**Product:** a tracked, radio-controlled machine that lifts railway track panels and turnouts and carries them to site. Four work as one group.

**Who needs it**
- Our track-renewal crews. Cranes block the next line, and turnouts often arrive in pieces.
- We build and maintain our own plant: 3 groups (12 machines) a year.

**Load**
- Lift 10 t per machine, standing.
- A group carries one concrete turnout, 23 m long and up to 15 t, along and across the line without setting it down.
- Pick up plain panels with 2.6 m sleepers lying beside the machine.
- Reach rail heads 150 mm below the level it stands on. The ground alongside may be 250 mm lower.

**Rails**
- 56E1: 159 high, head 70 wide, 38 deep at its side. Rail centres 1,505 mm.

**Size and travel**
- Stowed: at most 2.55 m wide (road limit), 3.4 m high, 5.0 m long and 7 t.
- At least 2.5 km/h.
- Mean ground pressure under 70 kPa with a quarter of the turnout aboard.

**Working conditions**
- Outdoors at night, in rain and ballast dust.
- No site power. Eight hours without refuelling or recharging.
- The power unit can be exchanged in the field.

**Safety**
- One walking operator runs all four.
- Any stop button, or loss of radio, halts the group. Loads stay held.
- With power dead, the crew can lower the load by hand and tow the machine clear.

**Cost**
- Aim: €150,000 a machine to build.

**Making it**
- Our works cuts, forms, welds, machines, heat-treats and paints. Regular suppliers cover castings, forgings, mouldings, gears, springs, bearings, hydraulics and electronics.

## Design

**Ten tonnes beside a seven-tonne machine**

The hard case is a plain panel lying beside the machine. Its sleepers are 2.6 m long, so its middle lies at least 1.3 m outside the tracks. Ten tonnes there tip with 98 kN × 1.3 m = 128 kNm. A crane on 2.4 m wide tracks, with its weight central, needs 128 / 1.2 = 107 kN, or 10.9 t, merely to balance. The limit is 7 t. A full portal stands safely, but it must straddle the sleepers and is then too wide for the road unless it folds.

I take half a portal: a tracked undercarriage with a mast on one side, and a leg at the jib's tip on the other. A low deck between mast and leg carries the turnout.

To span the panel the leg must stand 4,135 mm from the slew axis, which leaves 2,697 between deck and foot. A fixed jib would make the machine 6.4 m long, so the jib telescopes by 1,850 and stows at 4.5 m. Once the trolley has drawn the panel in, the tracks drive the machine under it while the jib closes.

The raised foot must clear rails on the deck, whose heads are at 1,404, so it stops at 1,500. From there it needs 1,800 of travel to reach 300 below the tracks. One stage with 500 of overlap would stand 3.8 m high. Two stages of 900 keep the top at 3,075.

**Turning under a load that cannot turn**

Four machines under one rigid turnout cannot steer like four cars. Each undercarriage must turn beneath its resting deck. Separate steering bogies would add bearings and drives that the price does not allow. One 950 mm ball ring serves both purposes: it slews the empty jib, and under a load a valve frees its drive while the tracks run against each other.

At 7 t plus 3.75 t of turnout, turning on ballast asks about 0.8 × 105 kN × 2.03 m / 4 = 43 kNm. The tracks give 2 × 7 kNm / 0.245 m × 0.975 m = 56 kNm. Slewing the empty jib, about 20 t·m² brought to 6°/s in a second, takes 2 kNm of the drive's 13.

**Jib and leg**

Payload, clamp beam and hook block weigh about 101 kN. As a simple span from mast nose to leg, the jib sees at most 101 × 4.91 / 4 = 124 kNm. The inner tube, 150 square with a 12.5 wall, has a modulus of 273 cm³: 454 MPa. Trolley and jib weigh on it too, but even with the trolley fully in it sees less than that at the outer tube's mouth: 103 × 2.67 / 4.91 × 2.08 + 3 = 120 kNm. S355 would yield, so both jib tubes are of quenched 450 HB steel. I count on only 690 MPa, because welding softens it. The outer tube suffers most at its mouth, where the inner one presses: a 10 wall would see an estimated 620 MPa there, and 775 at a proof load of 1.25 times. Its 14 wall brings the 620 to at most 620 × 10 / 14 = 443, below 690 / 1.5 = 460, and makes the trolley 8 wider. Outer and inner tube slide on greased bronze plates, shimmed to the measured gap.

Extending the unloaded jib drags about 60 kN of plate force × 0.15 = 9 kN, and the 63/40 ram pushes with 62. Closing it under a load drags an estimated 300 × 0.15 = 45 kN. The ram pulls only 37, so the tracks, good for 57, must push as well.

With the trolley fully out, the leg takes 101 × 3,535 / 4,135 = 86 kN, and about 7 kN of own weight. At 200 bar the lower stages of its two rams push 2 × 2,463 mm² × 20 N/mm² = 98 kN. That is tight, but relief at 250 bar leaves 123. The leg tubes are S355 and run on acetal pads along their corners, where the walls are stiff.

**Trolley, hoist and grip**

Rollers would thicken the trolley and add bearings to keep clean. Four acetal liners slide instead. They drag 101 × 0.15 = 15 kN, and a 40 × 10 ball screw under the jib, rated at 40 kN, moves them.

A winch on one side and the rope's dead end on the other keep the hoist short. With two falls the drum needs 50.5 kN × 0.112 m = 5.7 kNm; the winch gives 6. The 16 mm rope breaks at 247 kN, 4.9 times its pull.

Chains would grip any rail, but each must be shackled by hand and the panel swings. I use a beam that drops between the rails, with a ram-driven jaw closing under each head from outside. A check valve holds each jaw. Between its lifting lugs and the jaws the beam bends with 49 kN × 0.68 m = 33 kNm. Two sides of 20 × 145 see 238 MPa. I want twice the load without yield, so they are quenched steel too.

**Power and lines**

Eight hours without a socket rules out a battery that waits for a charger. A 42 kW diesel drives one pump; each motion has its own valve section. Engine, tanks and batteries form a cabinet behind the mast, where they also balance the jib. Four M20 bolts, two dowels and one multi-coupler hold and connect it.

Travel hoses pass through a rotary union on the slew axis. Spring reels in the mast pay out the hoses for leg, trolley, winch and jaws. Those of the leg run inside the jib, out of the way of the load.

**Twelve machines a year**

At this volume patterns and dies for the frames would eat the price. Nearly all structure is laser-cut plate and sawn hollow section, welded. The outer jib's 188 × 14 is no stock size, so that tube must be welded from plate, and its long seams are to be proved with the jib. The inner one's size is stock, but not in 450 HB steel: a source must be found, or it is welded likewise. That asks for flat shapes, tubes that meet square, and play where raw tube varies: hence the shims. Only faces that need truth are machined after welding, such as both seats of the slewing ring. Rams, winch, ring, hook and travel drives are bought.

The undercarriage is completed first, then the upper frame with its ring is lowered on and bolted from below. Valves and reels go into the mast, then the jib with leg and trolley slides on, and the power cabinet follows. Trolley liners come out endways with a keeper off. Track tension is greased behind an oval cover.

**Check against the brief**

- 10 t standing: missed as drawn, as hook and lifting loop are rated at 10 t but carry the clamp beam too; both must be a size larger. The rest is calculated for firm ground, and only once the foot bears on its mat; to be proved by test. Until the foot bears, the controller limits the moment about the mast to 45 kNm. The jib is the tightest place: 454 MPa in the inner tube and an estimated 443 at the outer one's mouth, of the 460 allowed. A proof load of 1.25 times takes them to 568 and 554, and the mouth must be strain-gauged in that test. Before release the mouth's estimate, only 4% inside, must be worked out with its tapped M22 holes, and both tubes for fatigue.
- Turnout carried along and across: on the decks, with a calculated 56 kNm against 43 for an even quarter. That turns up to 7 t of turnout on one deck; how the load shares out is still to be worked out, and steering on ballast is to be tested.
- Panels with 2.6 m sleepers: they fit, with 48 mm to spare at the deck and 28 at the foot's mat. Closing the jib over the machine under load, with ram and tracks together, is to be tested.
- Lifting the turnout itself: only partly met. Its wide end does not pass between deck and foot, so it is taken over its end. The deep clamp beam also grips only where no third rail lies in the gauge. I would accept both for a short, light machine; will the buyer?
- Rail heads 150 below: met, 194. Ground 250 lower: met, 300.
- 56E1 rails at 1,505 centres: met at nominal gauge, but with only 2.5 mm a side between beam and rail heads; tight gauge is to be tested. Below 1,430 the beam doesn't enter, so its ends must be shortened to suit the tightest gauge the buyer has.
- Stowed size: met, 2.40 × 3.08 × 4.50 m with the jib along the tracks.
- Mass: estimated at 5.9 t without the foot's mat, and up to 6.4 t with it when all pieces are added; to be weighed.
- Speed: met, 190°/s × 0.245 m = 2.9 km/h in high range.
- Ground pressure: met, 105 kN / 1.82 m² = 58 kPa even at 7 t. The leg's foot is another matter: 93 kN on 0.12 m² is 0.78 MPa. Even firm soil bears only about 0.2, and a sinking foot can tip the machine, so it needs 0.093 / 0.2 = 0.47 m². Each machine therefore comes with a loose azobé mat of 1,600 × 300 × 100, or 0.48 m², which two people bed level under the foot, along the sleeper ends. It takes 20 of the 48 mm to spare there. It bends with 19 MPa, where the wood bears 70, weighs about 53 kg, and travels lashed to the deck or on the load's sleepers. It carries 96 kN against 93, on an assumed soil: the ground's bearing must be measured first, and anything under 0.2 MPa counts as soft. Soft ground is missed: it needs a larger mat, whose size and stiffness must still be worked out. Until then the machine doesn't lift there. The model has neither mat.
- Eight hours: met at half power on average: 21 kW × 0.26 kg/kWh / 0.84 kg/L = 6.5 L/h, or 52 L of about 74 usable. Steady full power, about 13 L/h, would empty the tank in under six hours.
- Rain and dust: to be tested, above all on the greased slides.
- Night: missed, as the model has a beacon but no work lamps; they must be added.
- Exchangeable power unit: four bolts and one coupler free it, but it has no lifting eyes, so forks must carry it from below; to be tested. On a bare floor nothing would hold it on them, so two tubes of 160 × 80 welded underneath take the forks from the rear. Plates close their inner ends: they keep the fork tips off the track hoses, and stop the unit from sliding back along the forks.
- One operator, group stop: met in the circuit, to be tested. A stop cuts the valves' supply without the processor; brakes close by spring.
- Dead machine: met, slowly, for a load on the hook; missed for a turnout on the deck. The machines at its two ends must lift it off, as a third rail bars the middle ones from gripping; if an end machine is the dead one, a crane must take its end. Will the buyer accept such help, since no pump can lower it past the machine beneath? A hundred strokes of the 25 cc hand pump lower the hook 235 mm. The hubs disconnect for towing.
- €150,000: not costed. Welded plate and tube, one ring for two jobs, sliding liners and catalogue hydraulics serve it.

design.py (build123d, millimetres) builds the pieces and their assembly, and ends with product, the parts list, where each made piece names the folder of its shop programs. Its other words: bodies: what moves as one, the first standing still; joins: how the copies of a body hold; joints: a tree, each at 0 in the pose drawn; stops: copies that meet at the end of a range; loops: pins that close a linkage; couples: gears, screws, belts and cables; rolls: how it runs on the floor; springs: their two ends; cables: drawn only; order: each copy with the way it comes from, and how far; show: about six seconds of the product at work; along: threaded on before the wire is fixed; yearly: how many are made in a year; spec: the ratings, loads, sizes and flows of such a product; drives: what moves each axis; tools: tool points with their payload. Part 1 of 6:

FILE: design.py
"""Tracked rail panel carrier with slewing half-gantry: a linked group of four machines under a turnout.

A machine's own frame stands on the ground on its slew axis: +x along the jib, +y toward the sprockets.
"""

import math
from collections import namedtuple

from build123d import *


# ---------------------------------------------------------------- the group
# Place, heading of the tracks, heading of the jib, and how trolley, hoist and jaws stand.
Machine = namedtuple("Machine", "x y heading jib trolley drop swivel jaws")
RAIL_CENTRES, RAIL_HEIGHT, RAIL_HEAD, RAIL_FOOT, RAIL_WEB = 1505, 159, 70, 140, 20  # rail 56E1
RAIL_CHEEK, RAIL_NECK = 38, 49  # depth of the head at its side and at the web
STOCK_RAIL_X, CURVE_RADIUS = -597, 53000
STRAIGHT_Y, CURVE_ANGLES, CURVE_CHORDS, BLADE_DROP = (-5020, 18100), (0.5, 19.1), 40, 0.2
BEARER_PITCH, BEARER_FIRST_Y, BEARER_COUNT, BEARER_END_X = 632, -4757, 37, -985
BEARER_BASE, BEARER_TOP, BEARER_HEIGHT, BEARER_LENGTH = 255, 200, 165, 2350
SKEW_BEARER_ANGLES = (17.95, 18.65)

# ---------------------------------------------------------------- fasteners
PITCH = {4: 0.7, 6: 1, 8: 1.25, 10: 1.5, 12: 1.75, 16: 2, 20: 2.5, 22: 1.5, 24: 3, 42: 4.5}
TAP_DRILL = {6: 5, 8: 6.8, 10: 8.5, 12: 10.2, 16: 14, 20: 17.5, 22: 20.5}
CLEAR = {4: 4.5, 6: 6.6, 8: 9, 10: 11, 12: 13.5, 16: 17.5, 20: 22, 24: 25}
HEX_HEAD = {8: (13, 5.3), 10: (16, 6.4), 12: (18, 7.5), 16: (24, 10), 20: (30, 12.5)}  # ISO 4017: across flats, height
CIRCLIP = {25: (23.9, 1.2, 33), 50: (47, 2, 61), 60: (57, 2, 72)}  # DIN 471: groove, thickness, outside
PIN_TAIL = {25: 3, 50: 6.6}  # DIN 471: groove and end margin
PIN_D, PIN_PLAY, PIN_HEAD, PIN_FLOAT = 25, 0.2, 3, 0.3
PIN_RIM, PIN_LEAD, PIN_EDGE, CLIP_PLAY = 5, 0.5, 0.5, 0.1
PIN_SHIM, EYE_PLAY = (35, 2), 3  # raw tube strays 1%: a ring under the circlip is chosen to the measured width, and the rams' eyes stand clear
# Each sliding gap is measured, and its shims are chosen to leave the play; they are drawn as for tube of nominal size
SLIDE_GAP, SLIDE_PLAY, SHIM = 5, 0.5, 1.5
MOUTH_INSET = 30  # strips and pads bear this far inside a tube's open mouth, so that its walls carry on both sides of them
PAD_SIZE, PAD_THICK, PAD_CORNER = (25, 100), SLIDE_GAP - SLIDE_PLAY - SHIM, 3  # in the leg, along the corners of its tubes
PAD_SPIGOT, PAD_SPIGOT_Y, PAD_SPIGOT_LENGTH = 12, 30, 10
PAD_PRESS, PAD_LEAD, PAD_CHAMFER = 0.1, 0.8, 1
STRIP_SIZE, STRIP_THICK, STRIP_LEAD = (150, 110), 4, (1, 20)  # bronze plates in the jib, with the depth and angle of their lead-in
STRIP_PEG_X, PEG_THREAD, PEG_DOG, PEG_PLAY, PEG_KEY, PEG_LEAD = 45, 22, 20, 0.2, 8, 0.5  # the bronze screws that peg them, M22 x 1.5
STRIP_SHIM, PEG_PROUD = SLIDE_GAP - SLIDE_PLAY - STRIP_THICK, SLIDE_GAP - SLIDE_PLAY
EDGE_BREAK = 0.5  # cut edges that a hand or a hose meets are ground to this chamfer before welding and painting; small pieces are tumbled instead
CLAMP_OUT, CLAMP_WIDTH, CLAMP_RIM = 20, 30, 6  # weld-on hose clamps, DIN 3015
VENT_D, VENT_AT, HOSE_HOLE, SHEET_BEND = 8, 40, 42, 4  # vents and drains of closed tubes, hose holes, radius of the tanks

# ---------------------------------------------------------------- tracks
TRACK_X, BELT_WIDTH, BELT_R, CARCASS_R, AXLE_Z = 975, 450, 220, 258, 280
SPROCKET_TEETH, STRAIGHT_LINKS, SPROCKET_Y, CORD_R = 19, 25, 1100, 245
BELT_PITCH = 2 * math.pi * CORD_R / SPROCKET_TEETH  # the belt keeps its pitch at its steel cords
BELT_LINKS = SPROCKET_TEETH + 2 * STRAIGHT_LINKS
IDLER_Y = SPROCKET_Y - STRAIGHT_LINKS * BELT_PITCH
LUG_GAP, BELT_GROOVE, BELT_WINDOW, HORN = 28, 36, (32, 44), (26, 56, 35)
SPROCKET_THICK, SPROCKET_TIP_R, TOOTH_ROOT, TOOTH_TIP, SPROCKET_PCD = 25, 250, 38, 20, 310
FRAME_PLATE, FRAME_INSIDE, FRAME_Z, FRAME_END_Y, NOSE_Y = 15, 150, (170, 390), 840, -990
FRAME_OUTSIDE = FRAME_INSIDE + FRAME_PLATE
MOTOR_PLATE, DRIVE_RIB = 20, (145, 1020, 60)  # reach, end and corner of the ribs that tie the travel drive to the chassis
MOTOR_FACE = FRAME_INSIDE + MOTOR_PLATE
NOSE_HOLES = ((-930, 345, 34), (-985, 285, 30), (-1045, 240, 20))
COVER_AT, COVER_SIZE, COVER_WINDOW, COVER_SCREW, COVER_THICK = (-250, 290), (200, 160), (140, 120), 85, 3
ROLLER_Y, ROLLER_D, ROLLER_TREAD, ROLLER_BOLT_X, ROLLER_BLOCK = (755, 550, 350, 50, -155, -450, -655), 150, (62, 112), 135, 55
ROLLER_Z = AXLE_Z - BELT_R + ROLLER_D / 2
CARRIER_Y, CARRIER_Z = 100, 2 * AXLE_Z - ROLLER_Z
REACTION_Y, REACTION_THICK, ADJUSTER_FOOT = -65, 20, 40
# The spring is hot-coiled from 51CrV4, ground, peened and preset. Of its ten coils 8.5 work, and it is 528 long when free and 388 when solid.
# It presses with 73 kN as fitted, above twice the belt's peak pull, and with 116 kN fully back
RECOIL_Y, RECOIL_TRAVEL, RECOIL_SPRING, RECOIL_ROD = (-675, -215), 40, (180, 40), (36, 54)
RECOIL_SEAT, GREASE_VALVE = 30, (22, 115)  # the spring's seat carries the grease valves behind the oval cover: their diameter and reach
IDLER_SLOT = (30, -685)  # half width and end of the fork
YOKE_PLAY, YOKE_CORNER = 2, 10  # room for the pull and the fillets of the welded frame
HUB_D, DRIVE_SPIGOT, DRIVE_PCD, DRIVE_BOLTS, DRIVE_FLANGE = 268, 210, 250, 8, 25
GUARD_R, GUARD_FRONT_Y, GUARD_DEPTH, GUARD_THICK = 190, 865, 150, 6
GUARD_CORNER = GUARD_R * math.tan(math.pi / 8)
PILLAR_D, PILLAR_THREAD = 25, (16, 20)  # depth of the thread and of its core hole
GUARD_PILLARS = ((SPROCKET_Y + 163, AXLE_Z), (965, AXLE_Z + 140), (965, AXLE_Z - 140))

# ---------------------------------------------------------------- chassis and slew
CHASSIS_HALF, CHASSIS_Z, CHASSIS_TOP, CHASSIS_WEB = (735, 720), (330, 505), 15, 12
CHASSIS_INNER_Y, CHASSIS_KNEE, CHASSIS_FOOT_Z, CHASSIS_RIB_X = 540, (560, 620), FRAME_Z[0], 600
CHASSIS_HOSE, RING_ACCESS = (450, 420, 80), 70  # hose holes, and the hole through which the inner ring is tightened
RING_HEIGHT, RING_STEP, RING_RACE, RING_BORE, RING_PCD, RING_BOLTS = 70, 10, 950, 820, (1010, 880), 24
SEAT_SIZE, SEAT_THICK, SEAT_BORE, PILOT_PLAY = (1100, 1250), 25, 926, 0.2
SEAT_TRACK, TRACK_DEPTH, SEAT_HOLD = (RING_RACE - PILOT_PLAY, 1126), 3, (480, 555)  # the faced seat of the geared ring, and holes that hold the work for it
SEAT_Z = CHASSIS_Z[1] + CHASSIS_TOP
RING_Z = SEAT_Z + SEAT_THICK - TRACK_DEPTH
SLEW_MODULE, RING_TEETH, PINION_TEETH, SLEW_BACKLASH = 6, 184, 27, 0.4
PINION_X = -SLEW_MODULE * (RING_TEETH + PINION_TEETH) / 2
PINION_WIDTH, PINION_LEAD = 60, 1
SPLINES, PINION_BORE, SPLINE_D, SPLINE_WIDTH = 8, 52, 60, 10  # spline ISO 14, 8 x 52 x 60, centred on its bore
SPLINE_PLAY, SPLINE_TIP_PLAY = 0.04, 0.4  # off the shaft: at its core and flanks, and over its tips
GEARBOX_SPIGOT, GEARBOX_PILOT, GEARBOX_PCD = 150, 20, 216
UNION_D, UNION_PCD, UNION_WAY, UNION_ARM, UNION_BUSH = 200, 150, 110, 135, (30, 40)
TABLE_THICK, TABLE_SIZE = 20, (1240, 1430)
RING_PAD_D, RING_PAD_THICK, TABLE_TONGUE = 1000, 35, 140  # thick plate let into the turntable, with a tongue for the slew drive
TABLE_TRACK, RING_PAD_HOLD = (RING_BORE - PILOT_PLAY, RING_RACE + 20), (220, 220)  # the faced seat of the inner ring, and its holding holes
RING_PAD_Z = RING_Z + RING_HEIGHT + RING_STEP - TRACK_DEPTH
TABLE_TOP, PINION_Z = RING_PAD_Z + RING_PAD_THICK, RING_Z + RING_HEIGHT + TRACK_DEPTH - PINION_WIDTH

# ---------------------------------------------------------------- deck and mast
DECK_Z, DECK_TUBE, DECK_WALL, HALF_WIDTH, DECK_END_X = (880, 1080), 200, 10, 685, 1300
DECK_Y = HALF_WIDTH - DECK_TUBE / 2
BAY_HALF = HALF_WIDTH - DECK_TUBE
POST_TUBE, POST_WALL, POST_AT = 120, 8, (535, 610)
BOLSTER_X, BOLSTER_HALF, BOLSTER_THICK, BOLSTER_HOSE = 370, (480, 670), 20, (200, 765, 100)  # webs from the deck down to the ring
CROSS_X, CROSS_WIDTH, CROSS_WALL = (-212, 600, 1240), 100, 8
MAST_X, ROOF_Z, CAP_THICK, NOSE_END, FLANGE_THICK = (-1260, -1060), 2380, 20, (-720, 75), 20
MAST_TOP = ROOF_Z - CAP_THICK
MAST_MID_Z = (DECK_Z[1] + MAST_TOP) / 2
GUSSET_END_X, HEAD_PLATE, HEAD_WINDOW, GUSSET_WINDOW = -775, 20, (122, 12), ((-1240, -1100), 72)  # plates of the box at the head of the mast, and their hose windows
MAST_PLATE, MAST_COVER, MAST_COVER_Z = 10, 3, (1090, 2185)
MAST_COVER_SCREWS = [(y, MAST_MID_Z + z) for y in (-525, 525) for z in (-430, -240, 240, 430)]
JIB_HOSE = 43  # the leg's twin hose runs in an upper corner of the jib, this far aside
REEL_D, REEL_Y, REEL_OUT, REEL_FOOT = 340, (22, 125), 178, (100, -150, 185)  # the two housings, their axis off the mast plate, and their foot
REEL_MOUTH = (52, 230, 295)  # the trolley's motor lies between the two mouths: aside, up and off the mast plate
REEL_ROLLER, REEL_ROLLER_AT = 110, (-1160, 2261)  # it turns the leg's hose into the jib
FALL_AT, GUIDE_ROLLER, GUIDE_AT, GUIDE_BOLT = (88, 134), 80, 130, 55  # the twin hoses under the jib, and the roller that turns one down to the block
JAW_LINES, BLOCK_CLAMP_Z = ((-11, 13), (4, 13), (16, 6)), -95  # the jaws' twin hose and lead, each aside and across, and their clamp on the block
MODULE_BOLTS = [(y, z) for y in (-430, 430) for z in (935, 1040)]
MODULE_DOWELS, DOWEL_SEAT = [(-330, 980), (330, 980)], 19.95

# Units in the mast bay: their middle (y, z) and their screws about it
BAY = {
    "Valve bank": ((50, 1450), [(y, z) for y in (-268, 268) for z in (-45, 45)]),
    "Control box": ((310, 1950), [(-145, 0), (145, 0)]),
    "Radio receiver": ((-330, 1230), [(-75, 0), (75, 0)]),
    "Inclinometer": ((-130, 1170), [(-45, 0), (45, 0)]),
    "Pressure filter": ((-400, 1830), [(-62, 60), (62, 60)]),
    "Multi-coupler": ((-300, 2070), [(-140, 0), (140, 0)]),
    "Hose reel": ((0, 1945), [(y, z) for y in (-138, 138) for z in (-110, 60)]),
}
COUPLER_WINDOW, COUPLER_OUT, LUG = (240, 90), 34, 8
COUPLER_PORTS = ((-82, 34), (-25, 41), (15, 20), (45, 20), (70, 20), (98, 30))  # pressure, return, load sense, plug, drain, the hand pump's lines
VALVE_SECTIONS, VALVE_PORTS, PILOT_PORTS, SHUTTLE_OUT = range(-146, 191, 48), (30, 76), (55, 85), (106, 140)
BOX_SIZE, BOX_WALL, BOX_BOSS, BOX_LID = (260, 200, 80), 4, 14, 6
BOX_SCREWS = [(x, y) for x in (-120, 120) for y in (-90, 90)]
BOARD_SIZE, BOARD_THICK = (170, 110), 1.6
BOARD_SCREWS = [(x, y) for x in (-79, 79) for y in (-49, 49)]
BOARD_PLUGS = [(x, -42, 50) for x in (-62, -37, -12, 13, 38, 62)] + [(x, -29, 68) for x in (25.5, 50, 0.5)]  # each with the height of its gland
STOP_BUTTONS, STOP_BOX = ((-460, 1700), (460, 1700)), (155, 35, 60)  # each box reaches to the side of the mast, where its button faces the crew
BEACON_AT, HORN_AT, AERIAL_AT = (380, 2110), (240, 2110), (-230, 1900)

# ---------------------------------------------------------------- jib, trolley and leg
JIB_TUBE, JIB_INNER, JIB_WALL, JIB_INNER_WALL, JIB_STROKE = 188, 150, 14, 12.5, 1850
JIB_Z = MAST_TOP - JIB_INNER / 2
JIB_ROOT_X, JIB_NOTCH_X, JIB_INNER_END_X = -760, -650, 2045
STRIP_X = (JIB_NOTCH_X + MOUTH_INSET + STRIP_SIZE[0] / 2, 1965)  # greased bronze plates in the mouth of the outer jib, and on the tip of the inner one
JIB_RAM_X = (-900, 2075)  # base pin and rod pin
LEG_OUTLET, TAIL_BEND, TAIL_WALL = (2140, 39), 16, 10
LEG_X, LEG_TUBES, LEG_WALL, LEG_Z, LEG_STROKE = 2285, (200, 170, 140), 10, (1640, 3075), 900
JIB_END_X = LEG_X - LEG_TUBES[0] / 2
LEG_PAD_Z = (LEG_Z[0] + LEG_STROKE + MOUTH_INSET + PAD_SIZE[1] / 2, 3020)
LEG_RAM_Y, LEG_PIN_Z, LEG_LUG_GAP, LEG_PLATE = 215, 2785, 84, 15
LEG_BARREL, LEG_STAGE, LEG_ROD = (80, 70), (65, 56), 45  # outside and bore
LEG_BARREL_Z, LEG_PISTON_Z, LEG_PISTON = (-95, -1130), (-110, -125), 80  # below the top pin
LEG_LUG_Z, LEG_LUG_REACH = (2520, 2630, 2850), 265
LEG_GLAND_SCREW, LEG_STEADY_Z, LEG_STEADY_SCREW, STEADY_FOOT = 49, 1790, 52, (132, 40, 6)
VALVE_Y, VALVE_SCREWS = (45, 88), ((-15, -270), (15, -330))  # check valve on a leg ram
FOOT_Z, FOOT_PIN_Z, FOOT_SIZE = 1500, 1570, (260, 460)
SLEEVE_LENGTH, SLEEVE_PLATE, SLEEVE_FLOOR = 610, 16, 10
LINER_THICK, LINER_GAP, LINER_FINGERS = 6, 0.3, 4
KEEPER_THICK, KEEPER_PLAY, KEEPER_THREAD = 6, 1.5, (16, 20)
KEEPER_SCREW_Z, KEEPER_SCREW_Y = (-60, 60), (-65, 0, 65)  # in the sleeve's sides, and in its top, where the loaded liner drags
SLEEVE_HALF = SLEEVE_LENGTH / 2 - KEEPER_THICK
SLEEVE_INSIDE = JIB_TUBE / 2 + SLIDE_PLAY + LINER_THICK + SHIM
SLEEVE_OUTSIDE, SLEEVE_UNDERSIDE = SLEEVE_INSIDE + SLEEVE_PLATE, SLEEVE_INSIDE + SLEEVE_FLOOR
BUFFER_X, BUFFER_Y, BUFFER_DEPTH, BUFFER_THICK = (-240, 60), 42, 72, 15  # two plates drive the trolley, and meet the block before it can reach the screw
SCREW_D, SCREW_LEAD, SCREW_DROP, SCREW_X, SCREW_JOURNAL, SCREW_FLOAT = 40, 10, 154, (-690, 1990), 30, 2  # ball screw under the jib
SCREW_SUPPORT, SCREW_LUG = 60, 21
NUT_X, NUT_SIZE, NUT_TRUNNION, NUT_SLIDER, NUT_PLAY, NUT_FLOAT = -160, (110, 76), 30, (44, 40), 0.4, 5  # the nut floats up, down and sideways
SCREW_DRIVE, DRIVE_PORTS = ((68, 10), (100, 85), (90, 135), (36, 30)), (-900, 61)  # across and long: neck, brake, orbital motor and encoder
LUG_BOLTS = [(x, y) for x in (-20, 20) for y in (-55, 55)]  # of each bearing
LUG_DOWELS, LUG_DOWEL, LUG_DOWEL_SEAT = [(0, -55), (0, 55)], (12, 30), 11.97  # they take the thrust
WINCH_Y, WINCH_BASE, WINCH_X, DRUM_X, DRUM_PITCH_D, ROPE_D = -265, 15, (-170, 275), (-23, 193), 224, 16
DRUM_FLANGE, DRUM_GROOVES, GROOVE_PITCH, WINCH_CHEEK, PRESS_ROLLER = 256, 10, 18, 226, 30
WINCH_BOLTS = [(x, z) for x in (-150, 255) for z in (-65, 65)]
ANCHOR_SIZE, ANCHOR_TAPER = (130, 70, 100), 20
ROPE_Y = SLEEVE_OUTSIDE + ANCHOR_SIZE[1] / 2
TERMINAL_D, TERMINAL_THREAD, LOAD_CELL = 24, 48, (50, 14)
CASTLE_NUT, TERMINAL_PIN = (36, 19, 27, 5.5), (5, 36)  # DIN 935 M24: across flats, hexagon, height, slots

# ---------------------------------------------------------------- hook block and clamp beam
SHEAVE_DROP, SHEAVE_PITCH_D, SHEAVE_D, SHEAVE_RIM, SHEAVE_PIN = 333, 260, 290, 50, 50
CHEEK_R, CHEEK_TIP, CHEEK_GAP, CHEEK_THICK, WEIGHT_THICK, WEIGHT_TOP = 150, (70, -180), 76, 15, 20, -70
ROPE_KEEPER = (CHEEK_GAP + 20, 80, 6)  # on each flank of the block, 5 from the rim of the sheave
CROSSHEAD_Z, CROSSHEAD_WIDTH, HOOK_SHANK, HOOK_PLAY = (-238, -203), 100, 45, 0.2
TENON_SIZE, TENON_Z, TENON_RADIUS, TENON_PLAY = (50, 22, 12), -215, 6, 0.4  # the crosshead lies on the cheeks by two tenons
THRUST_BEARING = (73, 20)  # ISO 104, 81209
INDEX_Z, INDEX_THREAD, INDEX_PIN, INDEX_STROKE = -220, 16, 8, 6  # plunger that locks the beam along the track
INDEX_END = (HOOK_SHANK - CROSSHEAD_WIDTH) / 2 + 2
HOOK_NUT, HOOK_THREAD, HOOK_PIN, HOOK_PIN_Z = (72, 34), (42, 34), (8, 70), 26  # the nut is locked by a cross pin
HOOK_Z, HOOK_SEAT_R, HOOK_NECK, HOOK_CHIN = -327, 35, 62, (48, 64)
HOOK_SADDLE, HOOK_TIP = (180, HOOK_SEAT_R, 58, 58), (285, 40, 15, 18)  # sections round the seat: angle from the shank, inner radius, depth and width
HOOK_SECTIONS = ((-10, 58, 20, 40), (10, 46, 34, 54), (35, 38, 49, 68), (60, 36, 68, 72), (90, HOOK_SEAT_R, 70, 72), (135, HOOK_SEAT_R, 66, 66),
                 HOOK_SADDLE, (225, HOOK_SEAT_R, 44, 44), (260, HOOK_SEAT_R, 28, 30), HOOK_TIP)
HOOK_EDGE, HOOK_TAPER = 0.18, 0.6  # corner radius and outer width of a section, as shares of its width
CATCH_Z, CATCH_LUG, CATCH_REACH = -261, 5, 40
BOW_R, BOW_BAR, BOW_PLAY = 60, 40, 0.2
LOOP_FOOT, LOOP_FOOT_CORNER, LOOP_FOOT_Z = (190, 60, 44), 8, -108  # the loop is forged in one with this bar, which is welded in between two lugs
BEAM_LUG_TOP, BEAM_DROP, HOIST_TRAVEL = -60, 346, 1800
BEAM_HALF, BEAM_PLATE, BEAM_DEPTH, BEAM_X, BEAM_EDGE_Z = 130, 20, 150, (637, 715, 760), -5
BEAM_INSIDE = BEAM_HALF - BEAM_PLATE
RAMP_Z = -25  # from here down the beam's ends, guide and anvil with them, slope as one lead-in between the rails
RAMP_ANGLE = math.degrees(math.atan2(BEAM_DEPTH + RAMP_Z, BEAM_X[1] - BEAM_X[0]))
GUIDE_X, GUIDE_TOP, BEAM_LUG_THICK, BED_X, BED_Z = (500, 670), (180, 120), 25, 110, (-25, -10)
GUIDE_NOTCH, HORN_HOLES, RAM_LUG = (84, -2), (150, 122), (100, 105, 20)
JAW_COVER, JAW_COVER_THICK, JAW_COVER_BEND = (50, 75), 3, 4
GUSSET_X, GUSSET_Z, GUSSET_THICK, BEAM_BOSS = 580, (-45, 28, 68), 10, (80, 8)
JAW_THICK, JAW_BAR, JAW_X, JAW_DEPTH, JAW_STROKE, JAW_PLAY = 70, 55, (364, 761, 783, 839), 88, 90, 1.5
THROAT_R, THROAT_RELIEF = 9, (-6, 5)  # the relief lies this far from the corner under the rail head
JAW_SIDE_PLAY = 2  # the plate is used as rolled and flame-cut
JAW_PIN_X, JAW_FORK, JAW_EYE, BED_WINDOW = 391, (55, 30), (46, 20), (430, 120, 60)  # the eye of the ram floats in the fork
JAW_AXIS_Z = JAW_PLAY + JAW_BAR / 2
JAW_CAP, ANVIL_SIZE = (75, 130, 20), (120, 25)
ANVIL_TIP_Z = RAMP_Z - ANVIL_SIZE[1] * math.tan(math.radians(RAMP_ANGLE))
JAW_RAM_X, JAW_RAM_BOLTS = 135, [(x, y) for x in (160, 320) for y in (-48, 48)]
HANDLE_D, HANDLE_WALL, HANDLE_HALF, HANDLE_Z, HANDLE_BEND = 25, 3, 85, (30, 262), 50
PIPE_D, PIPE_WALL, PIPE_AT, PIPE_HALF, PIPE_CLAMP_X, PIPE_SCREW_Y = 16, 2, (-96, 12), 630, (-455, -240, 240, 455), -76
PIPE_SET, PIPE_SET_HALF, PIPE_SET_ANGLE, PIPE_BEND = 24, 60, 15, 48  # the middle of each pipe is set outward, round the back of the hook
ELBOW_SIZE, ELBOW_TOP = 24, 40

# ---------------------------------------------------------------- power module
REAR_X, SKIN, PANEL_THICK, SIDE_FRAME, SKID_THICK, SKID_TOP = -2075, 3, 2, 6, 25, 1110
SIDE_Y = HALF_WIDTH - PANEL_THICK
ROOM_HALF = SIDE_Y - SIDE_FRAME
FLOOR_Z, WALL_TOP = DECK_Z[0] + SKID_THICK, ROOF_Z - SKIN
FORK_TUBE, FORK_WALL, FORK_Y, FORK_STOP = (160, 80), 5, (-365, 460), 8  # pockets under the floor, clear of its openings, and the plates that close their inner ends
DOOR_FRAME_RETURN = 27
PANEL_X, PANEL_Z, SIDE_WINDOW = (-2044, -1262), (1113, 2376), 55
PANEL_SCREWS = [(x, z) for x in (-2025, -1285) for z in (1135, 1540, 1945, 2352)] + [(x, z) for x in (-1780, -1530) for z in (1135, 2352)]
ROOF_RAIL, ROOF_SCREWS = (30, 10), [(x, y) for y in (-662, 662) for x in (-2000, -1665, -1330)]
DOOR_SIZE, DOOR_Z, DOOR_GAP, DOOR_LAP = (616, 1420), 915, 24, 20
DOOR_FREE_Y = (DOOR_GAP / 2 + DOOR_SIZE[0], -DOOR_GAP / 2)
HINGE_D, HINGE_Z, HINGE_HALF, HINGE_OUT, HINGE_ASIDE, DOOR_SWING = 14, (990, 1650, 2290), 35, 9, 8, 100
STAY_Z, STAY_ENDS, STAY_TUBE, STAY_ROD = 2295, ((58, 500), (17, 150)), 16, 10  # its pins on frame and door, from the hinge
LATCH_AT, LATCH_SIZE, LATCH_SCREW = (85, 725), (100, 95), 59
LOUVRE_WIDTH, LOUVRE_TOTAL = 55, 12
DOOR_LOUVRES = dict(x=308, y=835, length=420, pitch=90, count=6)
PANEL_LOUVRES = dict(x=342, y=120, length=410, pitch=75, count=11)
ENGINE_AT, ENGINE_FEET, BEARER_TUBE, BEARER_WALL, BEARER_HALF, MOUNT_HEIGHT = (-1775, 120, 1170), (220, 200), 100, 12.5, 250, 60
FLYWHEEL_Y, PUMP_PILOT, PUMP_BOLT, EXHAUST = 290, 101.6, 73, (-140, 480, 50)  # pump flange SAE B
LAGGING_D, FAN_Z, SHROUD_HALF, SHROUD_Y, PULLEY, ALTERNATOR = 90, 250, 240, (-450, -380), (150, -325, -235), (130, -165, 230)
FAN_GUARD_Y, FAN_GUARD_THICK, FAN_GUARD_GAP, FAN_SLOT, FAN_SLOT_PITCH = (-400, -275), 2, 4, 8, 11  # slots of 8, over 20 from the blades, ISO 13857
PANEL_BOX = ((-235, -170), (50, 190), (280, 420))  # the engine's monitor faces the right door
HAND_PUMP_Y, HAND_PUMP_BODY, HAND_PUMP_BOLT, HAND_LEVER = 20, (40, 75, 110), 88, (20, 500)  # on the rear engine bearer, behind the right door
BUNDLE_D, BUNDLE_CLAMP_AT = 24, (10, 1750)  # five lines DN 4 in one sheath, held on the post between the doors
TANK_LINES, TANK_CLAMP_Z = ((-45, 28), (0, 10), (40, 14)), (1550, 1850)  # pressure, load sense and the pump's drain rise at the end of the oil tank
INLET_SLOT, INLET_PITCH, INLET_COUNT = (480, 45), 70, 5  # cooling air, under the engine
COOLER_HALF, COOLER_Y, COOLER_Z, FOAM_WIDTH = 255, (-560, -450), (-10, 600), 25  # about the crankshaft
DUCT_X, DUCT_Y, DUCT_TOP, DUCT_THICK = (-2035, -1473), -465, 2030, 2  # from the cooler to the left louvres and down through the floor
OUTLET_X, OUTLET_Y = (-2028, -1480), (-662, -473)
SHIELD_HALF, SHIELD_RETURN, SHIELD_TOP = 500, 30, 1950  # bulkhead between engine and tanks
FUEL_COUPLING_AT, VENT_Y = (-1950, 1850), -657
TANK_SIZE, TANK_AT, TANK_FOOT, TANK_PORT = (165, 540, 1000), (-1375, 335), 35, (90, 60)
TANK_SOLE, TANK_PLATE, TANK_FLANGE = 10, 6, (146, 12)
TANK_OUTLET, TANK_BAFFLE, TANK_DRAIN = (210, 95, 50), (100, 650, 25), (-150, 50)  # each from the middle of the tank
BATTERY_SIZE, BATTERY_AT, STRAP_WIDTH, STRAP_FOOT = (175, 278, 190), ((-1915, -298), (-1615, -298)), 40, 40  # size L3
KERB_SIZE, STRAP_BEND = (276, 318, 15), 4
ISOLATOR_AT = (-2010, 450)

RAIL_TOP = DECK_Z[1] + BEARER_HEIGHT + RAIL_HEIGHT
RAIL_DROP = JIB_Z - SHEAVE_DROP - BEAM_DROP - RAIL_TOP  # hoist paid out with the beam on the rails
MACHINES = [
    Machine(0, 17050, 0, 0, 250, 0, 0, 51),
    Machine(0, 9350, 0, 0, 250, 0, 0, 51),
    Machine(0, 0, 0, 0, 280, 0, 0, 51),
    Machine(2735, -3790, 180, 104.5, 30, RAIL_DROP, -86.5, 5),
]


# ================================================================ features used throughout
BASE = (Align.CENTER, Align.CENTER, Align.MIN)
BOTH = (-1, 1)


def block(x, y, z, mode=Mode.ADD):
    """A box between two x, two y and two z; a single number is that far to each side."""
    limits = [sorted(v) if isinstance(v, tuple) else (-v, v) for v in (x, y, z)]
    with Locations(tuple(low for low, _ in limits)):
        Box(*(high - low for low, high in limits), align=Align.MIN, mode=mode)


def boss(d, start, end, mode=Mode.ADD):
    """A cylinder from one point to another; a single number is a height on the z axis."""
    start, end = (Vector(p) if isinstance(p, tuple) else Vector(0, 0, p) for p in (start, end))
    with Locations(Plane(start, z_dir=end - start).location):
        Cylinder(d / 2, (end - start).length, align=BASE, mode=mode)


def bore(d, start, end):
    boss(d, start, end, Mode.SUBTRACT)


def holes(d, points):
    """Through holes along z."""
    with Locations(*points):
        Hole(d / 2)


def break_edges(piece, axis=Axis.Z):
    """Chamfers both faces of a plate round its outline and the openings that it has so far, or both ends of a tube."""
    chamfer(piece.faces().filter_by(axis).edges(), EDGE_BREAK)


def outline(*corners):
    """A closed figure in the open sketch, whichever way round its corners are listed."""
    turn = sum(a[0] * b[1] - a[1] * b[0] for a, b in zip(corners, corners[1:] + corners[:1]))
    Polygon(*(corners if turn > 0 else corners[::-1]), align=None)


def oblong(x, y, radius=0, mode=Mode.ADD):
    """A rectangle in the open sketch, given as for block."""
    (x0, x1), (y0, y1) = (sorted(v) if isinstance(v, tuple) else (-v, v) for v in (x, y))
    with Locations(((x0 + x1) / 2, (y0 + y1) / 2)):
        if radius:
            RectangleRounded(x1 - x0, y1 - y0, radius, mode=mode)
        else:
            Rectangle(x1 - x0, y1 - y0, mode=mode)


def mirrored(*corners):
    """The corners of one half of a symmetric outline, followed by those of the other."""
    return (*corners, *((-x, y) for x, y in reversed(corners)))


def circle_of(pcd, count, start=0, centre=(0, 0)):
    turns = (math.radians(start + 360 * k / count) for k in range(count))
    return [(centre[0] + pcd / 2 * math.cos(a), centre[1] + pcd / 2 * math.sin(a)) for a in turns]


def hollow_section(width, height, wall):
    """Hot-finished hollow section, EN 10210; the outer jib, which is no stock size, is welded from plate to this outline."""
    with BuildSketch() as section:
        RectangleRounded(width, height, 1.5 * wall)
        RectangleRounded(width - 2 * wall, height - 2 * wall, 0.5 * wall, mode=Mode.SUBTRACT)
    return section.sketch


def bent_section(path, thickness, radius):
    """The section of a bent sheet, from the corners of its middle line and the inside radius."""
    with BuildSketch() as section:
        with BuildLine():
            FilletPolyline(*path, radius=radius + thickness / 2)
        trace(line_width=thickness)
    return section.sketch


def gear_section(teeth, start, straight=False):
    """Involute spur teeth of the slew gearing, 20 degrees; the first tooth points to the angle start."""
    pitch_r, pressure = SLEW_MODULE * teeth / 2, math.radians(20)
    base_r, root_r, tip_r = pitch_r * math.cos(pressure), pitch_r - 1.25 * SLEW_MODULE, pitch_r + SLEW_MODULE
    involute = lambda r: math.tan(math.acos(min(base_r / r, 1))) - math.acos(min(base_r / r, 1))
    half = lambda r: (math.pi * SLEW_MODULE - SLEW_BACKLASH) / 4 / pitch_r + involute(pitch_r) - involute(r)
    point = lambda r, a: (r * math.cos(a), r * math.sin(a))
    step, turns = 2 * math.pi / teeth, [math.radians(start) + 2 * math.pi * k / teeth for k in range(teeth)]
    if straight:
        corners = ((root_r, -1), (tip_r, -1), (tip_r, 1), (root_r, 1))
        return Face(Wire.make_polygon([point(r, a + side * half(r)) for a in turns for r, side in corners]))
    radii, edges = [base_r + (tip_r - base_r) * (k / 5) ** 1.5 for k in range(6)], []
    fillet = [(r, half(base_r) + aside * SLEW_MODULE / r) for r, aside in ((root_r, 0.35), (root_r + 0.12 * SLEW_MODULE, 0.135), (base_r, 0))]  # as the hob leaves it
    for a in turns:
        for side in BOTH:
            edges.append(Edge.make_spline([Vector(point(r, a + side * half(r))) for r in radii]))
            edges.append(Edge.make_three_point_arc(*(point(r, a + side * t) for r, t in fillet)))
        edges.append(Edge.make_three_point_arc(*(point(tip_r, a + side * half(tip_r)) for side in (-1, 0, 1))))
        edges.append(Edge.make_three_point_arc(*(point(root_r, a + t) for t in (fillet[0][1], step / 2, step - fillet[0][1]))))
    return Face(Wire(edges))


def turned(*corners, along="z"):
    """A body of revolution along z or x, from (radius, height) corners."""
    with BuildPart() as body:
        with BuildSketch(Plane.XZ):
            outline(*corners)
        revolve(axis=Axis.Z)
    return body.part if along == "z" else body.part.rotate(Axis.Y, 90)


def louvre_hood(length, height, z):
    """One louvre's wedge, open toward -y, standing on the height z."""
    x, y = length / 2, LOUVRE_WIDTH / 2
    a, b, c, d, e, f = (-x, -y, z), (x, -y, z), (x, y, z), (-x, y, z), (height - x, -y, z + height), (x - height, -y, z + height)
    return Solid(Shell([Face(Wire.make_polygon(side)) for side in ((a, d, c, b), (a, b, f, e), (e, f, c, d), (a, e, d), (b, c, f))])).fix()


def louvres(thickness, x, y, length, pitch, count):
    """A column of punched louvres on the open sheet. The burr stands on top of each lip, which is chamfered; the tool rolls its underside and the sill."""
    height = LOUVRE_TOTAL - thickness
    hood = louvre_hood(length, height, thickness)
    lip = hood.faces().sort_by(Axis.Y)[0].edges().sort_by(Axis.Z)[1:]
    with Locations(*((x, y + k * pitch) for k in range(count))):
        add(hood.chamfer(EDGE_BREAK, None, lip))
        add(louvre_hood(length, height, 0), mode=Mode.SUBTRACT)


# ================================================================ standard parts
def make_hex_bolt(d, length):
    flats, height = HEX_HEAD[d]
    with BuildPart() as bolt:
        with BuildSketch():
            RegularPolygon(flats / 2, 6, major_radius=False)
        extrude(amount=height)
        boss(d, 0, -length)
    return bolt.part


def make_cap_screw(d, length):
    with BuildPart() as screw:
        boss({4: 7, 6: 10}[d], 0, d)
        boss(d, 0, -length)
        with BuildSketch(Plane.XY.offset(d)):
            RegularPolygon((d - 1) / 2, 6, major_radius=False)
        extrude(amount=-d / 2, mode=Mode.SUBTRACT)
    return screw.part


def make_button_screw(length, d=6):
    k = d / 6
    with BuildPart() as screw:
        add(turned((0, -length), (d / 2, -length), *((k * r, k * z) for r, z in ((3, 0), (5.25, 0), (5.25, 0.6), (4.3, 2.1), (2.4, 3.3), (0, 3.3)))))
        with BuildSketch(Plane.XY.offset(3.3 * k)):
            RegularPolygon((d + 2) / 4, 6, major_radius=False)
        extrude(amount=-2 * k, mode=Mode.SUBTRACT)
    return screw.part


def make_nut(d, flats, height):
    with BuildPart() as nut:
        with BuildSketch():
            RegularPolygon(flats / 2, 6, major_radius=False)
        extrude(amount=height)
        holes(d, [(0, 0)])
    return nut.part


def make_castle_nut():
    flats, hexagon, height, slot = CASTLE_NUT
    with BuildPart() as nut:
        add(make_nut(TERMINAL_D, flats, hexagon))
        boss(flats - 2, hexagon, height)
        holes(TERMINAL_D, [(0, 0)])
        with Locations(*(Pos(0, 0, hexagon) * Rot(0, 0, 60 * k) for k in range(3))):
            Box(flats, slot, height, align=BASE, mode=Mode.SUBTRACT)
    return nut.part


def make_circlip(d):
    groove, thickness, outside = CIRCLIP[d]
    with BuildPart() as clip:
        with BuildSketch():
            Circle(outside / 2)
            Circle(groove / 2, mode=Mode.SUBTRACT)
            oblong((0, outside), 1.5, mode=Mode.SUBTRACT)
        extrude(amount=thickness)
    return clip.part


def make_dowel(d, length):
    r, lead = d / 2, d / 10
    with BuildPart() as dowel:
        add(turned((0, 0), (r - lead, 0), (r, lead), (r, length - lead), (r - lead, length), (0, length)))
    return dowel.part


def make_pin(grip, d=PIN_D):
    """Headed pin: the head stands on z = 0, the circlip's groove lies just past the grip."""
    groove, clip, _ = CIRCLIP[d]
    r, seat = (d - PIN_PLAY) / 2, -grip - PIN_FLOAT
    end = seat - PIN_TAIL[d]
    with BuildPart() as pin:
        add(turned((0, PIN_HEAD), (d / 2 + PIN_RIM - PIN_EDGE, PIN_HEAD), (d / 2 + PIN_RIM, PIN_HEAD - PIN_EDGE), (d / 2 + PIN_RIM, 0), (r, 0), (r, seat), (groove / 2, seat),
                   (groove / 2, seat - clip - CLIP_PLAY), (r, seat - clip - CLIP_PLAY), (r, end + PIN_LEAD), (r - PIN_LEAD, end), (0, end)))
    return pin.part


def make_shim_ring():
    with BuildPart() as ring:
        boss(PIN_SHIM[0], 0, PIN_SHIM[1])
        holes(PIN_D, [(0, 0)])
    return ring.part


def grommet(hole, wall):
    waist, rim, way, lip = hole / 2, hole / 2 + 2, hole / 2 - 4, 2
    with BuildPart() as ring:
        add(turned((way, lip), (rim, lip), (rim, 0), (waist, 0), (waist, -wall), (rim, -wall), (waist, -wall - lip), (way, -wall - lip)))
    return ring.part


def hose_clamp(lines):
    """It is welded on at z = 0; the hoses, each given by its x and its diameter, run along y."""
    with BuildPart() as clamp:  # weld plate, halves and screws are drawn as one
        block((lines[0][0] - lines[0][1] / 2 - CLAMP_RIM, lines[-1][0] + lines[-1][1] / 2 + CLAMP_RIM), CLAMP_WIDTH / 2, (0, 2 * CLAMP_OUT))
        for x, d in lines:
            bore(d, (x, -CLAMP_WIDTH, CLAMP_OUT), (x, CLAMP_WIDTH, CLAMP_OUT))
    return clamp.part


PAD_SPIGOTS = [(0, side * PAD_SPIGOT_Y) for side in BOTH]


# The press only holds a pad for fitting: in use the tube that it bears on shuts it in.
def make_slide_pad():
    spigot, end = (PAD_SPIGOT + PAD_PRESS) / 2, -PAD_SPIGOT_LENGTH
    with BuildPart() as pad:
        with BuildSketch():
            RectangleRounded(*PAD_SIZE, PAD_CORNER)
        extrude(amount=PAD_THICK)
        chamfer(pad.edges().group_by(Axis.Z)[-1], PAD_CHAMFER)
        with Locations(*PAD_SPIGOTS):
            add(turned((0, 0), (spigot, 0), (spigot, end + PAD_LEAD), (spigot - PAD_LEAD, end), (0, end)))
    return pad.part


def make_pad_shim():
    with BuildPart() as shim:
        with BuildSketch():
            RectangleRounded(*PAD_SIZE, PAD_CORNER)
        extrude(amount=SHIM)
        holes(PAD_SPIGOT + 0.5, PAD_SPIGOTS)
    return shim.part


def pegged_plate(thickness):
    with BuildPart() as plate:
        with BuildSketch():
            RectangleRounded(*STRIP_SIZE, 10)
        extrude(amount=thickness)
        holes(PEG_DOG, [(side * STRIP_PEG_X, 0) for side in BOTH])
    return plate.part


def make_wear_strip():
    (depth, angle), end = STRIP_LEAD, STRIP_SIZE[0] / 2
    with BuildPart() as strip:
        add(pegged_plate(STRIP_THICK))
        with BuildSketch(Plane.XZ):
            for side in BOTH:
                outline((side * end, STRIP_THICK - depth), (side * end, STRIP_THICK), (side * (end - depth / math.tan(math.radians(angle))), STRIP_THICK))
        extrude(amount=STRIP_SIZE[1], both=True, mode=Mode.SUBTRACT)
    return strip.part


def make_strip_shim():
    return pegged_plate(STRIP_SHIM)


def make_strip_peg():
    """Its thread fills the inner tube's wall, and lies within the outer one's; its plain dog passes through the whole plate, and wears with it. A key turns it from either end."""
    r, dog = PEG_THREAD / 2, (PEG_DOG - PEG_PLAY) / 2
    with BuildPart() as peg:
        add(turned((0, PEG_PROUD), (dog - PEG_LEAD, PEG_PROUD), (dog, PEG_PROUD - PEG_LEAD), (dog, 0), (r, dog - r), (r, -JIB_INNER_WALL), (0, -JIB_INNER_WALL)))
        with BuildSketch():
            RegularPolygon(PEG_KEY / 2, 6, major_radius=False)
        extrude(amount=JIB_INNER_WALL, both=True, mode=Mode.SUBTRACT)
    return peg.part


# ================================================================ tracks
GUARD_OUTLINE = [(GUARD_FRONT_Y, AXLE_Z - GUARD_CORNER), (GUARD_FRONT_Y + GUARD_R - GUARD_CORNER, AXLE_Z - GUARD_R), (SPROCKET_Y + GUARD_CORNER, AXLE_Z - GUARD_R), (SPROCKET_Y + GUARD_R, AXLE_Z - GUARD_CORNER)]

GUARD_OUTLINE += [(y, 2 * AXLE_Z - z) for y, z in reversed(GUARD_OUTLINE)]
BAND_R = GUARD_R - GUARD_THICK
BAND_CORNER = BAND_R * math.tan(math.pi / 8)
BAND_PATH = [(-120, -BAND_R), (BAND_CORNER, -BAND_R), (BAND_R, -BAND_CORNER), (BAND_R, BAND_CORNER), (BAND_CORNER, BAND_R), (-120, BAND_R)]
BAND_BEND = 12
COVER_SCREWS = [(COVER_AT[0] + side * COVER_SCREW, COVER_AT[1]) for side in BOTH]
SPROCKET_SEAT = FRAME_INSIDE - SPROCKET_THICK / 2  # from the motor plate to the sprocket
KEEPER_Y = REACTION_Y - ADJUSTER_FOOT / 2
FRAME_ROOM = (FRAME_Z[0] + FRAME_PLATE, FRAME_Z[1] - FRAME_PLATE)


def frame_side():
    """The side of a track frame, with its round nose beside the idler."""
    with BuildSketch() as side:
        oblong((NOSE_Y, FRAME_END_Y), FRAME_Z)
        with Locations((NOSE_Y, AXLE_Z)):
            Circle((FRAME_Z[1] - FRAME_Z[0]) / 2)
        for y, z, d in NOSE_HOLES:
            with Locations((y, z)):
                Circle(d / 2, mode=Mode.SUBTRACT)
    return side.sketch


def frame_deck():
    """The top or bottom of a track frame, forked round the idler."""
    with BuildSketch() as deck:
        oblong(FRAME_INSIDE, (NOSE_Y, FRAME_END_Y))
        oblong(IDLER_SLOT[0], (NOSE_Y - 50, IDLER_SLOT[1]), 10, Mode.SUBTRACT)
    return deck.sketch


def make_outer_side_plate():
    with BuildPart() as plate:
        with BuildSketch():
            add(frame_side())
            with Locations(COVER_AT):
                SlotOverall(*COVER_WINDOW, mode=Mode.SUBTRACT)
        extrude(amount=FRAME_PLATE)
        break_edges(plate)
        holes(8, COVER_SCREWS)
    return plate.part


def make_motor_side_plate():
    with BuildPart() as plate:
        with BuildSketch():
            add(frame_side())
            outline((FRAME_END_Y, FRAME_Z[0]), (GUARD_FRONT_Y, FRAME_Z[0]), *GUARD_OUTLINE[1:-1], (GUARD_FRONT_Y, FRAME_Z[1]), (FRAME_END_Y, FRAME_Z[1]))
        extrude(amount=MOTOR_PLATE)
        holes(DRIVE_SPIGOT + 0.3, [(SPROCKET_Y, AXLE_Z)])
        break_edges(plate)
        holes(CLEAR[16], circle_of(DRIVE_PCD, DRIVE_BOLTS, 22.5, (SPROCKET_Y, AXLE_Z)))
    return plate.part


def make_drive_rib():
    """Two of them, level with the top and bottom of the frame, make a channel of the motor plate's neck; x runs inward."""
    reach, end, corner = DRIVE_RIB
    with BuildPart() as rib:
        with BuildSketch():
            outline((0, CHASSIS_HALF[1]), (reach, CHASSIS_HALF[1]), (reach, end - corner), (reach - corner, end), (0, end))
        extrude(amount=FRAME_PLATE)
    return rib.part


def roller_deck(stations):
    """A deck of the frame with a window and two threads for each roller."""
    with BuildPart() as plate:
        with BuildSketch():
            add(frame_deck())
            for y in stations:
                oblong(ROLLER_TREAD[1] + 3, (y - 70, y + 70), 3, Mode.SUBTRACT)
        extrude(amount=FRAME_PLATE)
        break_edges(plate)
        holes(12, [(side * ROLLER_BOLT_X, y) for y in stations for side in BOTH])
    return plate.part


def make_frame_top():
    with BuildPart() as plate:
        add(roller_deck([CARRIER_Y]))
        holes(CLEAR[12], [(0, KEEPER_Y)])
    return plate.part


def make_roller_plate():
    return roller_deck(ROLLER_Y)


def make_frame_end():
    """It is let into the frame, 10 clear of the sprocket's teeth."""
    return flat(2 * FRAME_INSIDE, FRAME_ROOM[1] - FRAME_ROOM[0], FRAME_PLATE)


def make_reaction_plate():
    """A bulkhead, welded to all four walls of the frame; it takes the whole pull of the track."""
    return flat(2 * FRAME_INSIDE, FRAME_ROOM[1] - FRAME_ROOM[0], REACTION_THICK)


def make_oval_cover():
    with BuildPart() as cover:
        with BuildSketch():
            SlotOverall(*COVER_SIZE)
        extrude(amount=COVER_THICK)
        holes(CLEAR[8], [(side * COVER_SCREW, 0) for side in BOTH])
    return cover.part


def make_guard_band():
    with BuildPart() as band:
        extrude(bent_section(BAND_PATH, GUARD_THICK, BAND_BEND), GUARD_DEPTH, dir=(0, 0, 1))
        break_edges(band)
    return band.part


def make_guard_pillar():
    with BuildPart() as pillar:
        boss(PILLAR_D, 0, GUARD_DEPTH)
        for d, depth in zip((8, TAP_DRILL[8]), PILLAR_THREAD):
            bore(d, GUARD_DEPTH, GUARD_DEPTH - depth)
    return pillar.part


def make_guard_lid():
    with BuildPart() as lid:
        with BuildSketch():
            outline(*GUARD_OUTLINE)
        extrude(amount=GUARD_THICK)
        break_edges(lid)
        holes(CLEAR[8], GUARD_PILLARS)
    return lid.part


def make_sprocket():
    root = math.sqrt(BELT_R**2 - (TOOTH_ROOT / 2) ** 2)
    with BuildPart() as sprocket:
        with BuildSketch():
            Circle(BELT_R)
            with PolarLocations(0, SPROCKET_TEETH):
                outline((root, -TOOTH_ROOT / 2), (SPROCKET_TIP_R, -TOOTH_TIP / 2), (SPROCKET_TIP_R, TOOTH_TIP / 2), (root, TOOTH_ROOT / 2))
        extrude(amount=SPROCKET_THICK)
        break_edges(sprocket)
        holes(HUB_D + 0.4, [(0, 0)])
        holes(CLEAR[16], circle_of(SPROCKET_PCD, DRIVE_BOLTS))
    return sprocket.part


def make_travel_motor():
    with BuildPart() as motor:
        add(turned((0, -140), (100, -140), (100, -MOTOR_PLATE), (DRIVE_SPIGOT / 2, -MOTOR_PLATE), (DRIVE_SPIGOT / 2, 0), (145, 0), (145, DRIVE_FLANGE + 5),
                   (75, DRIVE_FLANGE + 5), (75, 200), (95, 200), (95, 240), (0, 240)))
        for x, y in circle_of(DRIVE_PCD, DRIVE_BOLTS, 22.5):
            bore(16, (x, y, 0), (x, y, DRIVE_FLANGE + 5))
    return motor.part


def make_travel_hub():
    r, end = HUB_D / 2, 2 * FRAME_INSIDE - 15
    with BuildPart() as hub:
        add(turned((75.05, DRIVE_FLANGE + 6), (r, DRIVE_FLANGE + 6), (r, SPROCKET_SEAT - 27), (175, SPROCKET_SEAT - 27), (175, SPROCKET_SEAT), (r, SPROCKET_SEAT), (r, end - 6), (r - 6, end),
                   (0, end), (0, 240.1), (95.05, 240.1), (95.05, 199.9), (75.05, 199.9)))
        for x, y in circle_of(SPROCKET_PCD, DRIVE_BOLTS):
            bore(16, (x, y, SPROCKET_SEAT - 27), (x, y, SPROCKET_SEAT))
    return hub.part


def belt_station(links):
    """A place on the belt's inner face, so many links from the sprocket's apex; z points outward."""
    bend = SPROCKET_TEETH / 2
    s = (links + bend / 2) % BELT_LINKS
    turn = min(s, bend) + min(max(s - bend - STRAIGHT_LINKS, 0), bend)
    run = min(max(s - bend, 0), STRAIGHT_LINKS) - max(s - 2 * bend - STRAIGHT_LINKS, 0)
    return Pos(0, SPROCKET_Y - run * BELT_PITCH, AXLE_Z) * Rot(180 * turn / bend - 180, 0, 0) * Pos(0, 0, BELT_R)


def belt_loop(r):
    """A line round both wheels in the open sketch; it is flat over each window and each pair of horns."""
    turns = [math.pi * k / SPROCKET_TEETH for k in range(SPROCKET_TEETH + 1)]
    outline(*((y + side * r * math.sin(a), AXLE_Z + side * r * math.cos(a)) for y, side in ((SPROCKET_Y, 1), (IDLER_Y, -1)) for a in turns))


def make_track_belt():
    carcass, half = CARCASS_R - BELT_R, BELT_WIDTH / 2
    links = range(BELT_LINKS)
    with BuildPart() as belt:
        for outer, x0, x1 in ((CARCASS_R, -half, half), (AXLE_Z, -half, -BELT_GROOVE / 2), (AXLE_Z, BELT_GROOVE / 2, half)):
            with BuildSketch(Plane.YZ.offset(x0)):
                belt_loop(outer)
            extrude(amount=x1 - x0)
        with BuildSketch(Plane.YZ):
            with Locations(((SPROCKET_Y + IDLER_Y) / 2, AXLE_Z)):
                SlotCenterToCenter(SPROCKET_Y - IDLER_Y, 2 * BELT_R)
        extrude(amount=half, both=True, mode=Mode.SUBTRACT)
        with Locations(*(belt_station(k + side / 4) * Pos(side * half / 2, 0, carcass + 2) for k in links for side in BOTH)):
            Box(half, LUG_GAP, 30, align=BASE, mode=Mode.SUBTRACT)
        with Locations(*(belt_station(k) * Pos(0, 0, -3) for k in links)):  # the teeth drive the core bars between these windows
            Box(*BELT_WINDOW, carcass + 8, align=BASE, mode=Mode.SUBTRACT)
        with Locations(*(belt_station(k + 0.5) * Pos(side * (HORN[0] + HORN[1]) / 2, 0, -HORN[2] + 1) for k in links for side in BOTH)):
            Box(HORN[1] - HORN[0], 28, HORN[2] + 5, align=BASE)
    return belt.part


def make_roller_shaft():
    top = FRAME_Z[0] - ROLLER_Z
    with BuildPart() as shaft:
        boss(40, (-ROLLER_BOLT_X, 0, 0), (ROLLER_BOLT_X, 0, 0))
        for side in BOTH:
            block((side * (ROLLER_TREAD[1] + 0.5), side * (FRAME_INSIDE + 5)), 28, (top - ROLLER_BLOCK, top))
        holes(CLEAR[12], [(side * ROLLER_BOLT_X, 0) for side in BOTH])
    return shaft.part


def make_roller():
    r, (inner, outer) = ROLLER_D / 2, ROLLER_TREAD
    with BuildPart() as roller:
        add(turned(*((y, x) for x, y in mirrored((outer, 20.05), (outer, r), (inner, r), (inner, 34))), along="x"))
    return roller.part


def make_carrier_bracket():
    return make_roller_shaft()  # upside down on the frame's top


def make_carrier_roller():
    return make_roller()  # its treads straddle the guide horns


def make_idler():
    with BuildPart() as idler:
        add(turned(*((y, x) for x, y in mirrored((60, 30.05), (60, 65), (12, 65), (12, 185), (22, 185), (22, BELT_R))), along="x"))
    return idler.part


def make_idler_yoke():
    room, head = (FRAME_ROOM[1] - FRAME_ROOM[0]) / 2 - YOKE_PLAY, RECOIL_Y[0] - IDLER_Y
    with BuildPart() as yoke:
        block(FRAME_INSIDE - YOKE_PLAY, 65, room)
        chamfer(yoke.edges().filter_by(Axis.Y), YOKE_CORNER)
        block(60.5, 65, room, Mode.SUBTRACT)
        boss(60, (-100, 0, 0), (100, 0, 0))
        for side in BOTH:
            block((side * 65, side * 100), (0, head), 35)
        block(100, (head - 25, head), 60)
        boss(RECOIL_SPRING[0], (0, head - 25, 0), (0, head, 0))
        boss(RECOIL_ROD[0], (0, head, 0), (0, head + 120, 0))
        boss(RECOIL_ROD[1], (0, head + 120, 0), (0, head + 140, 0))
    return yoke.part


def make_track_adjuster():
    foot, head = REACTION_Y - ADJUSTER_FOOT, RECOIL_Y[0]
    room = (FRAME_ROOM[1] - FRAME_ROOM[0]) / 2
    (valve, reach), valve_y = GREASE_VALVE, RECOIL_Y[1] + RECOIL_SEAT / 2
    with BuildPart() as ram:
        block(50, (foot, REACTION_Y), (10 - room, room))
        boss(70, (0, foot, 0), (0, RECOIL_Y[1], 0))
        boss(RECOIL_SPRING[0], (0, RECOIL_Y[1] + RECOIL_SEAT, 0), (0, RECOIL_Y[1], 0))
        boss(90, (0, RECOIL_Y[1], 0), (0, head + RECOIL_TRAVEL + 10, 0))
        boss(valve, (-reach, valve_y, 0), (reach, valve_y, 0))  # a grease valve to each side
        bore(RECOIL_ROD[0] + 0.1, (0, head, 0), (0, head + 120, 0))
        bore(RECOIL_ROD[1] + 0.1, (0, head + 120, 0), (0, head + 140 + RECOIL_TRAVEL, 0))
        bore(12, (0, KEEPER_Y, room), (0, KEEPER_Y, room - 24))
    return ram.part


def make_recoil_spring():
    with BuildPart() as spring:
        boss(RECOIL_SPRING[0], 0, RECOIL_Y[1] - RECOIL_Y[0])
        holes(RECOIL_SPRING[0] - 2 * RECOIL_SPRING[1], [(0, 0)])
    return spring.part
